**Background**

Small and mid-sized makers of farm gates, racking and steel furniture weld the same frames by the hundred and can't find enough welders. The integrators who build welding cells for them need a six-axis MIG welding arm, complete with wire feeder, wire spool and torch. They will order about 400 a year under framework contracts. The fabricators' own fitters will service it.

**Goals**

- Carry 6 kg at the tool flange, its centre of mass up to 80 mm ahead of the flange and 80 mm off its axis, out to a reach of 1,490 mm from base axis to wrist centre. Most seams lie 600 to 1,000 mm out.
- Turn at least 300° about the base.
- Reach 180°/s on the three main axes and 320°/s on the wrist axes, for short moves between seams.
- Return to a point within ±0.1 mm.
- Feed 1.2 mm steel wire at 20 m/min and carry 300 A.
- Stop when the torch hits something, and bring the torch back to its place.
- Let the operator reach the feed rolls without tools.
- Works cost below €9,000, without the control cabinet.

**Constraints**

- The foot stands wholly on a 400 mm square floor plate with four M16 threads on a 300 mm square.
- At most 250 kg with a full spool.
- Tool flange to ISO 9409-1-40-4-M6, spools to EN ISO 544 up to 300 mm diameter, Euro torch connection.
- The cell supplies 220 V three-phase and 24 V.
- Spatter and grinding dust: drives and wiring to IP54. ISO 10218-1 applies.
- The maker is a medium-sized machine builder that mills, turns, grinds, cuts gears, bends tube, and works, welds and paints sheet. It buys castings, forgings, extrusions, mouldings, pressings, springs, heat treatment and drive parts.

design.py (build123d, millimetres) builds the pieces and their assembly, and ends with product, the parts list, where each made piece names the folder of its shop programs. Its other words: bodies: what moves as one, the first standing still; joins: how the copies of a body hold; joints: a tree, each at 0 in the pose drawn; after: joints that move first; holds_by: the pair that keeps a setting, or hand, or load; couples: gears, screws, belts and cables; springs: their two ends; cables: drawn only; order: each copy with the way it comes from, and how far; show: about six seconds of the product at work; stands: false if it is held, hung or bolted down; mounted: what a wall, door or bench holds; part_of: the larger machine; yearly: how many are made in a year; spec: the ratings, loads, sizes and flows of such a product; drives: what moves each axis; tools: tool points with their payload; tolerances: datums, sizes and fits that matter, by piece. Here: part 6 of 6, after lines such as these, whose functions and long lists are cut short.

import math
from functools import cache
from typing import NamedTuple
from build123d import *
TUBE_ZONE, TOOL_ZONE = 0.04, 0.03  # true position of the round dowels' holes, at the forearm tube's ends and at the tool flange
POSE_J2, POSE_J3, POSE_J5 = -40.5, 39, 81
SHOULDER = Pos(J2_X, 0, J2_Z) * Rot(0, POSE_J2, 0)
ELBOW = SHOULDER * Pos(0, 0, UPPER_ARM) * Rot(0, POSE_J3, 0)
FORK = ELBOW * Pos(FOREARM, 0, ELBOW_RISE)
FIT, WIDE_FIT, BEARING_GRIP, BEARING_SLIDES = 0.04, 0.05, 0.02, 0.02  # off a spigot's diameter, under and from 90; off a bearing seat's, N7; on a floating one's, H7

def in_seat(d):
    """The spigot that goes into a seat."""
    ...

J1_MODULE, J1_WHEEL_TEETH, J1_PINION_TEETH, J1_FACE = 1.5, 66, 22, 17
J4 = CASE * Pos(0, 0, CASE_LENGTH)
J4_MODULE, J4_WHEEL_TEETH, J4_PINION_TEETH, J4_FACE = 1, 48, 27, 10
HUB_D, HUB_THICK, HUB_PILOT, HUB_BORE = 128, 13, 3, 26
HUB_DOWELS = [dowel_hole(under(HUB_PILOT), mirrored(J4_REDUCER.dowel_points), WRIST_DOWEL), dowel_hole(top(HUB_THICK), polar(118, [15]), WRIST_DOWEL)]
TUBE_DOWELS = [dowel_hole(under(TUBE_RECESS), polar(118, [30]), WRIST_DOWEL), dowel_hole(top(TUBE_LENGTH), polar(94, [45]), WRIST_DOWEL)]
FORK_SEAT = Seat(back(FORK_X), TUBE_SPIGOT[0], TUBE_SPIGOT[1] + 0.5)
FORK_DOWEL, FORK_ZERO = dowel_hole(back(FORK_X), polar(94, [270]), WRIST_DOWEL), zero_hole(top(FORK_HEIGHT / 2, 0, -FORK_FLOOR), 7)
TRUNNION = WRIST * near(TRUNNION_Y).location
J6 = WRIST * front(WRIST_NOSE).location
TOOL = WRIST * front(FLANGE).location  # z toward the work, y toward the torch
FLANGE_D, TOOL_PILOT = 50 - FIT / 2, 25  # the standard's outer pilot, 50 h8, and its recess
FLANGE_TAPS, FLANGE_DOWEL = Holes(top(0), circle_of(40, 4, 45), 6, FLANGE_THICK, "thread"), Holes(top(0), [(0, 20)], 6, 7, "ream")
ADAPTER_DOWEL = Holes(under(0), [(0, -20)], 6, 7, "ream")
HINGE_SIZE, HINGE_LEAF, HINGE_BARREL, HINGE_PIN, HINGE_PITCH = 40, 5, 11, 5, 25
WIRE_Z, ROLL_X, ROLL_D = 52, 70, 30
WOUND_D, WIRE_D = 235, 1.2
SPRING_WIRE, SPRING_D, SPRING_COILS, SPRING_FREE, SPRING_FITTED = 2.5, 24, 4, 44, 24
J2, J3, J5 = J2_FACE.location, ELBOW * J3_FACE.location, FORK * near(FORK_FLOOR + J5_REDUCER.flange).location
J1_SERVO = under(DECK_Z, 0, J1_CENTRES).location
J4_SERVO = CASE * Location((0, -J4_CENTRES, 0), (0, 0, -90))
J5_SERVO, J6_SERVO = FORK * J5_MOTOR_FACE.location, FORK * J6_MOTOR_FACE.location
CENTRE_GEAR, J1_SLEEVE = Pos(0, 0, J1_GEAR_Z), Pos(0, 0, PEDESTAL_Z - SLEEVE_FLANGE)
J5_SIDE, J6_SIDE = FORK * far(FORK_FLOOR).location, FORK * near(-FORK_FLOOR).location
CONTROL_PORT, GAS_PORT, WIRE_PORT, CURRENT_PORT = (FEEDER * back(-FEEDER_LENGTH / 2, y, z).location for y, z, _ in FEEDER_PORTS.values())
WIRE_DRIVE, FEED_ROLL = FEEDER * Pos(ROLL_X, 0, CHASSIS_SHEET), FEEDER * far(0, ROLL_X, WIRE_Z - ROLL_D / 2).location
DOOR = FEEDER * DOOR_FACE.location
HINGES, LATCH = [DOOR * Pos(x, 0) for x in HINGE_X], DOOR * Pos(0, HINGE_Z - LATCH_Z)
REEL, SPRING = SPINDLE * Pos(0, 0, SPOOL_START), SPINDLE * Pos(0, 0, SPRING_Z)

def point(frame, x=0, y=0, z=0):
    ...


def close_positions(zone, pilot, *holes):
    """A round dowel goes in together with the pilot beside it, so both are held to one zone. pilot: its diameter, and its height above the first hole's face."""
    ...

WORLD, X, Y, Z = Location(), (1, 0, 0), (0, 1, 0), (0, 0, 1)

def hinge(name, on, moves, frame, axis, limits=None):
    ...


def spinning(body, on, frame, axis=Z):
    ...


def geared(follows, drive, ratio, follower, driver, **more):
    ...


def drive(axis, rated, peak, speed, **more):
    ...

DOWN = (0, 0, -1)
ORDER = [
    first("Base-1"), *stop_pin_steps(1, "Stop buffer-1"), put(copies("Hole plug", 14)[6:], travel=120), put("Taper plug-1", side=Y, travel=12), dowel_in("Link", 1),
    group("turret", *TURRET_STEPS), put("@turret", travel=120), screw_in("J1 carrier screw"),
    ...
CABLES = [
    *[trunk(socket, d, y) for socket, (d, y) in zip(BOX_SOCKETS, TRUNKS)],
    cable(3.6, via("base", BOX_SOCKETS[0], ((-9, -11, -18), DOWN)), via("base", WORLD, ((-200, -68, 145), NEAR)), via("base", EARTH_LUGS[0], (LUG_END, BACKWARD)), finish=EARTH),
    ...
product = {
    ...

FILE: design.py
    "tolerances": {"Output hub": close_positions(TUBE_ZONE, (in_seat(HUB_D), -3), HUB_DOWELS[1]), "Forearm tube": close_positions(TUBE_ZONE, (HUB_D, 3), *TUBE_DOWELS),
                   "Wrist fork": close_positions(TUBE_ZONE, (FORK_SEAT.d, -3), FORK_DOWEL),
                   "Tool flange": close_positions(TOOL_ZONE, (TOOL_PILOT, -3), FLANGE_DOWEL), "Sensor adapter": close_positions(TOOL_ZONE, (TOOL_PILOT - FIT, 3), ADAPTER_DOWEL)},
    # The controller keeps J3 short of the J1 motor while J2 leans back, and the torch clear of the base, the wrist and its own cable; each range here is that of its axis alone
    "joints": [
        hinge("J1", "base", "turret", WORLD, Z, [-170, 170]),
        hinge("J2", "turret", "upper arm", SHOULDER, Y, [-85 - POSE_J2, 120 - POSE_J2]),
        hinge("J3", "upper arm", "elbow", ELBOW, Y, [-150 - POSE_J3, 83 - POSE_J3]),
        hinge("J4", "elbow", "forearm", J4, Z, [-180, 180]),
        hinge("J5", "forearm", "wrist", FORK, Y, [-135 - POSE_J5, 135 - POSE_J5]),
        hinge("J6", "wrist", "tool", J6, Z, [-360, 360]),
        spinning("J1 input", "turret", CENTRE_GEAR), spinning("J1 rotor", "turret", J1_SERVO, DOWN), spinning("J2 rotor", "turret", J2, DOWN), spinning("J3 rotor", "elbow", J3, DOWN),
        spinning("J4 input", "elbow", J4), spinning("J4 rotor", "elbow", J4_SERVO), spinning("J5 input", "forearm", J5_SIDE), spinning("J5 rotor", "forearm", J5_SERVO),
        spinning("J6 input", "wrist", J6), spinning("cross shaft", "wrist", TRUNNION), spinning("J6 rotor", "forearm", J6_SERVO),
        spinning("feed roll", "elbow", FEED_ROLL), {**spinning("spool", "turret", REEL), "holds_by": ["Brake washer-1", "Spool hub-1"]},
        {**hinge("door", "elbow", "door", DOOR * Pos(0, 0, HINGE_BARREL / 2), X, [0, 180]), "after": {"latch": 90}, "holds_by": ["Moving hinge leaf-1", "Fixed hinge leaf-1"]},
        {**hinge("latch", "door", "latch", LATCH, Z, [0, 90]), "holds_by": ["Latch knob-1", "Latch housing-1"]}],
    "springs": [{"copy": "Brake spring-1", "from": ["turret", point(SPRING)], "to": ["turret", point(SPRING, z=SPRING_FITTED)]}],
    "couples": [
        geared("J1 input", "J1", -33.39, "J1 reducer input-1", "J1 reducer carrier-1", unit=True),
        geared("J1 rotor", "J1 input", -J1_WHEEL_TEETH / J1_PINION_TEETH, "J1 pinion-1", "Centre gear-1"),
        geared("J2 rotor", "J2", 105, "J2 reducer input-1", "J2 reducer carrier-1", unit=True),
        geared("J3 rotor", "J3", -105, "J3 reducer input-1", "J3 reducer carrier-1", unit=True),
        geared("J4 input", "J4", -50, "J4 reducer input-1", "J4 reducer output-1", unit=True),
        geared("J4 rotor", "J4 input", -J4_WHEEL_TEETH / J4_PINION_TEETH, "J4 pinion-1", "J4 wheel-1"),
        geared("J5 input", "J5", -80, "J5 reducer input-1", "J5 reducer output-1", unit=True),
        {"follows": "J5 rotor", "drive": "J5 input", "between": ["Motor pulley-1", "Pulley-1"], "belt": "J5 belt-1"},
        geared("J6 input", "J6", -50, "J6 reducer input-1", "J6 reducer output-1", unit=True),
        geared("cross shaft", "J6 input", -1, "Mitre gear-1", "Mitre gear-2"),
        {"follows": "J6 rotor", "drive": "cross shaft", "between": ["Motor pulley-2", "Pulley-2"], "belt": "J6 belt-1"}],
    # Rated and peak are the lesser of reducer and geared motor. Torque is rated up to the motors' rated speed; speed is the top speed, 3340 to 3500 r/min on J1 to J3, reached for moments between welds.
    # Level at full stretch with 6 kg, J2 holds about 1.3 times and J3 1.05 times the reducer's life rating, half of peak at most; the arm has no balancer, so such poses are for short stays.
    "drives": [drive("J1", 480, 1225, 200), drive("J2", 412, 1029, 200), drive("J3", 167, 412, 200), drive("J4", 31, 78, 400), drive("J5", 22, 43, 356), drive("J6", 11, 32, 600, **{"with": "J5"}),
               {"joint": "feed roll", "by": ["Wire drive-1", "Feed roll-1"], "rated": 2.5, "peak": 5, "speed": 1400}],
    "tools": [{"on": "Tool flange-1", "at": point(TOOL), "payload_kg": 6}],

    # Supply, all from the control cabinet, whose two-channel stop button drops the drives' contactor and the brake relays:
    # - motor rail, 220 V three-phase from six servo drives, 25 A peak a pole: power socket, 18 mm trunk, plug block. From there a 9 mm lead to the J1 motor (6 A, 18 A peak),
    #   an 11 mm lead to J2 (8 A, 24 A peak), and two of the four 8 mm looms in the conduit to the junction plug and socket, with leads on to J3 (9 mm, 4 A, 12 A peak),
    #   J4 and J5 (1.5 A, 4.5 A peak) and J6 (1 A, 3 A peak). The other two looms carry the encoders and the angled socket's signals.
    # - brake rail, 24 V 4 A, one relay a brake: a pair in each motor's power lead.
    # - encoder rail, 5 V 1 A with a serial pair for each drive's input: signal socket, 12 mm trunk, plug block, and a lead to each encoder beside its power lead.
    # - backup rail, 3.6 V 0.3 mA from the battery board through diodes: 3 mm lead to the signal socket, on to all six encoders.
    # - feeder rail, 24 V 4 A from the welding source: control socket, one lead to the feed motor and its encoder, one to the gas valve.
    # - collision sensor, 24 V 10 mA to the stop input: coiled lead, control pair of the torch cable, Euro socket, control socket.
    # - welding current, to 350 A from the welding source: current plug, 70 mm2 lead, Euro socket, torch cable, contact tip, and back by the work's own lead.
    # - earth: power socket to the screw on the base, a core of the trunk to the screw in the turret, and a core of each power lead to its motor and the link that holds it.
    #   Box, socket plate, battery cover and lid are bonded by the serrated washers under their screws. In the upper arm the sheathed looms lie in the insulating conduit.
    # Shielding gas: valve, 8 mm hose, Euro socket, torch cable, diffuser, nozzle. Tool air, 6 bar: bulkhead, 6 mm tube through the J1 sleeve and the conduit, the junction's air contact, air elbow.
    # Wire, to 22 m/min: spool, inlet, rolls, Euro socket, torch cable, contact tip. Its conduit from the guide arm to the inlet, and the feeder's leads and hose, are laid on site
    "cables": CABLES,
    "order": ORDER,
    "show": [
        {"move": {"J1": -85, "J2": 25, "J3": -15, "J5": -10}, "seconds": 1.2},
        {"move": {"J1": -12, "J2": 66, "J3": -20, "J4": 20, "J5": -36, "J6": -30}, "seconds": 1.4},
        {"move": {"J1": 12, "J4": -20, "J6": 30, "feed roll": 1440, "spool": round(1440 * ROLL_D / WOUND_D)}, "seconds": 2.2, "steady": True},
        {"move": {"J1": 86, "J2": 25, "J3": -15, "J4": 0, "J5": -10, "J6": 0}, "seconds": 1.2},
        {"move": {"J1": 0, "J2": 0, "J3": 0, "J5": 0}, "seconds": 1}],
    # ip is the arm's; the feeder is vented by its louvres, so its motor, gas valve and control socket are each to IP54
    "spec": {"grams": 218000, "ip": 54, "volts": 220, "watts": 4200, "mates": [["Tool flange-1", "PCD 40"], ["Base-1", "holes 300"]],  # grams: the arm's 185 kg and an estimated 33 kg of welding set
             "flows": [{"of": "argon", "bar": 4, "in": point(GAS_PORT, z=18), "out": point(GAS_PORT, z=-50), "bore": 3}]},
    "stands": False,
    "mounted": ["Base-1"],
    "part_of": "robot welding cell",
}
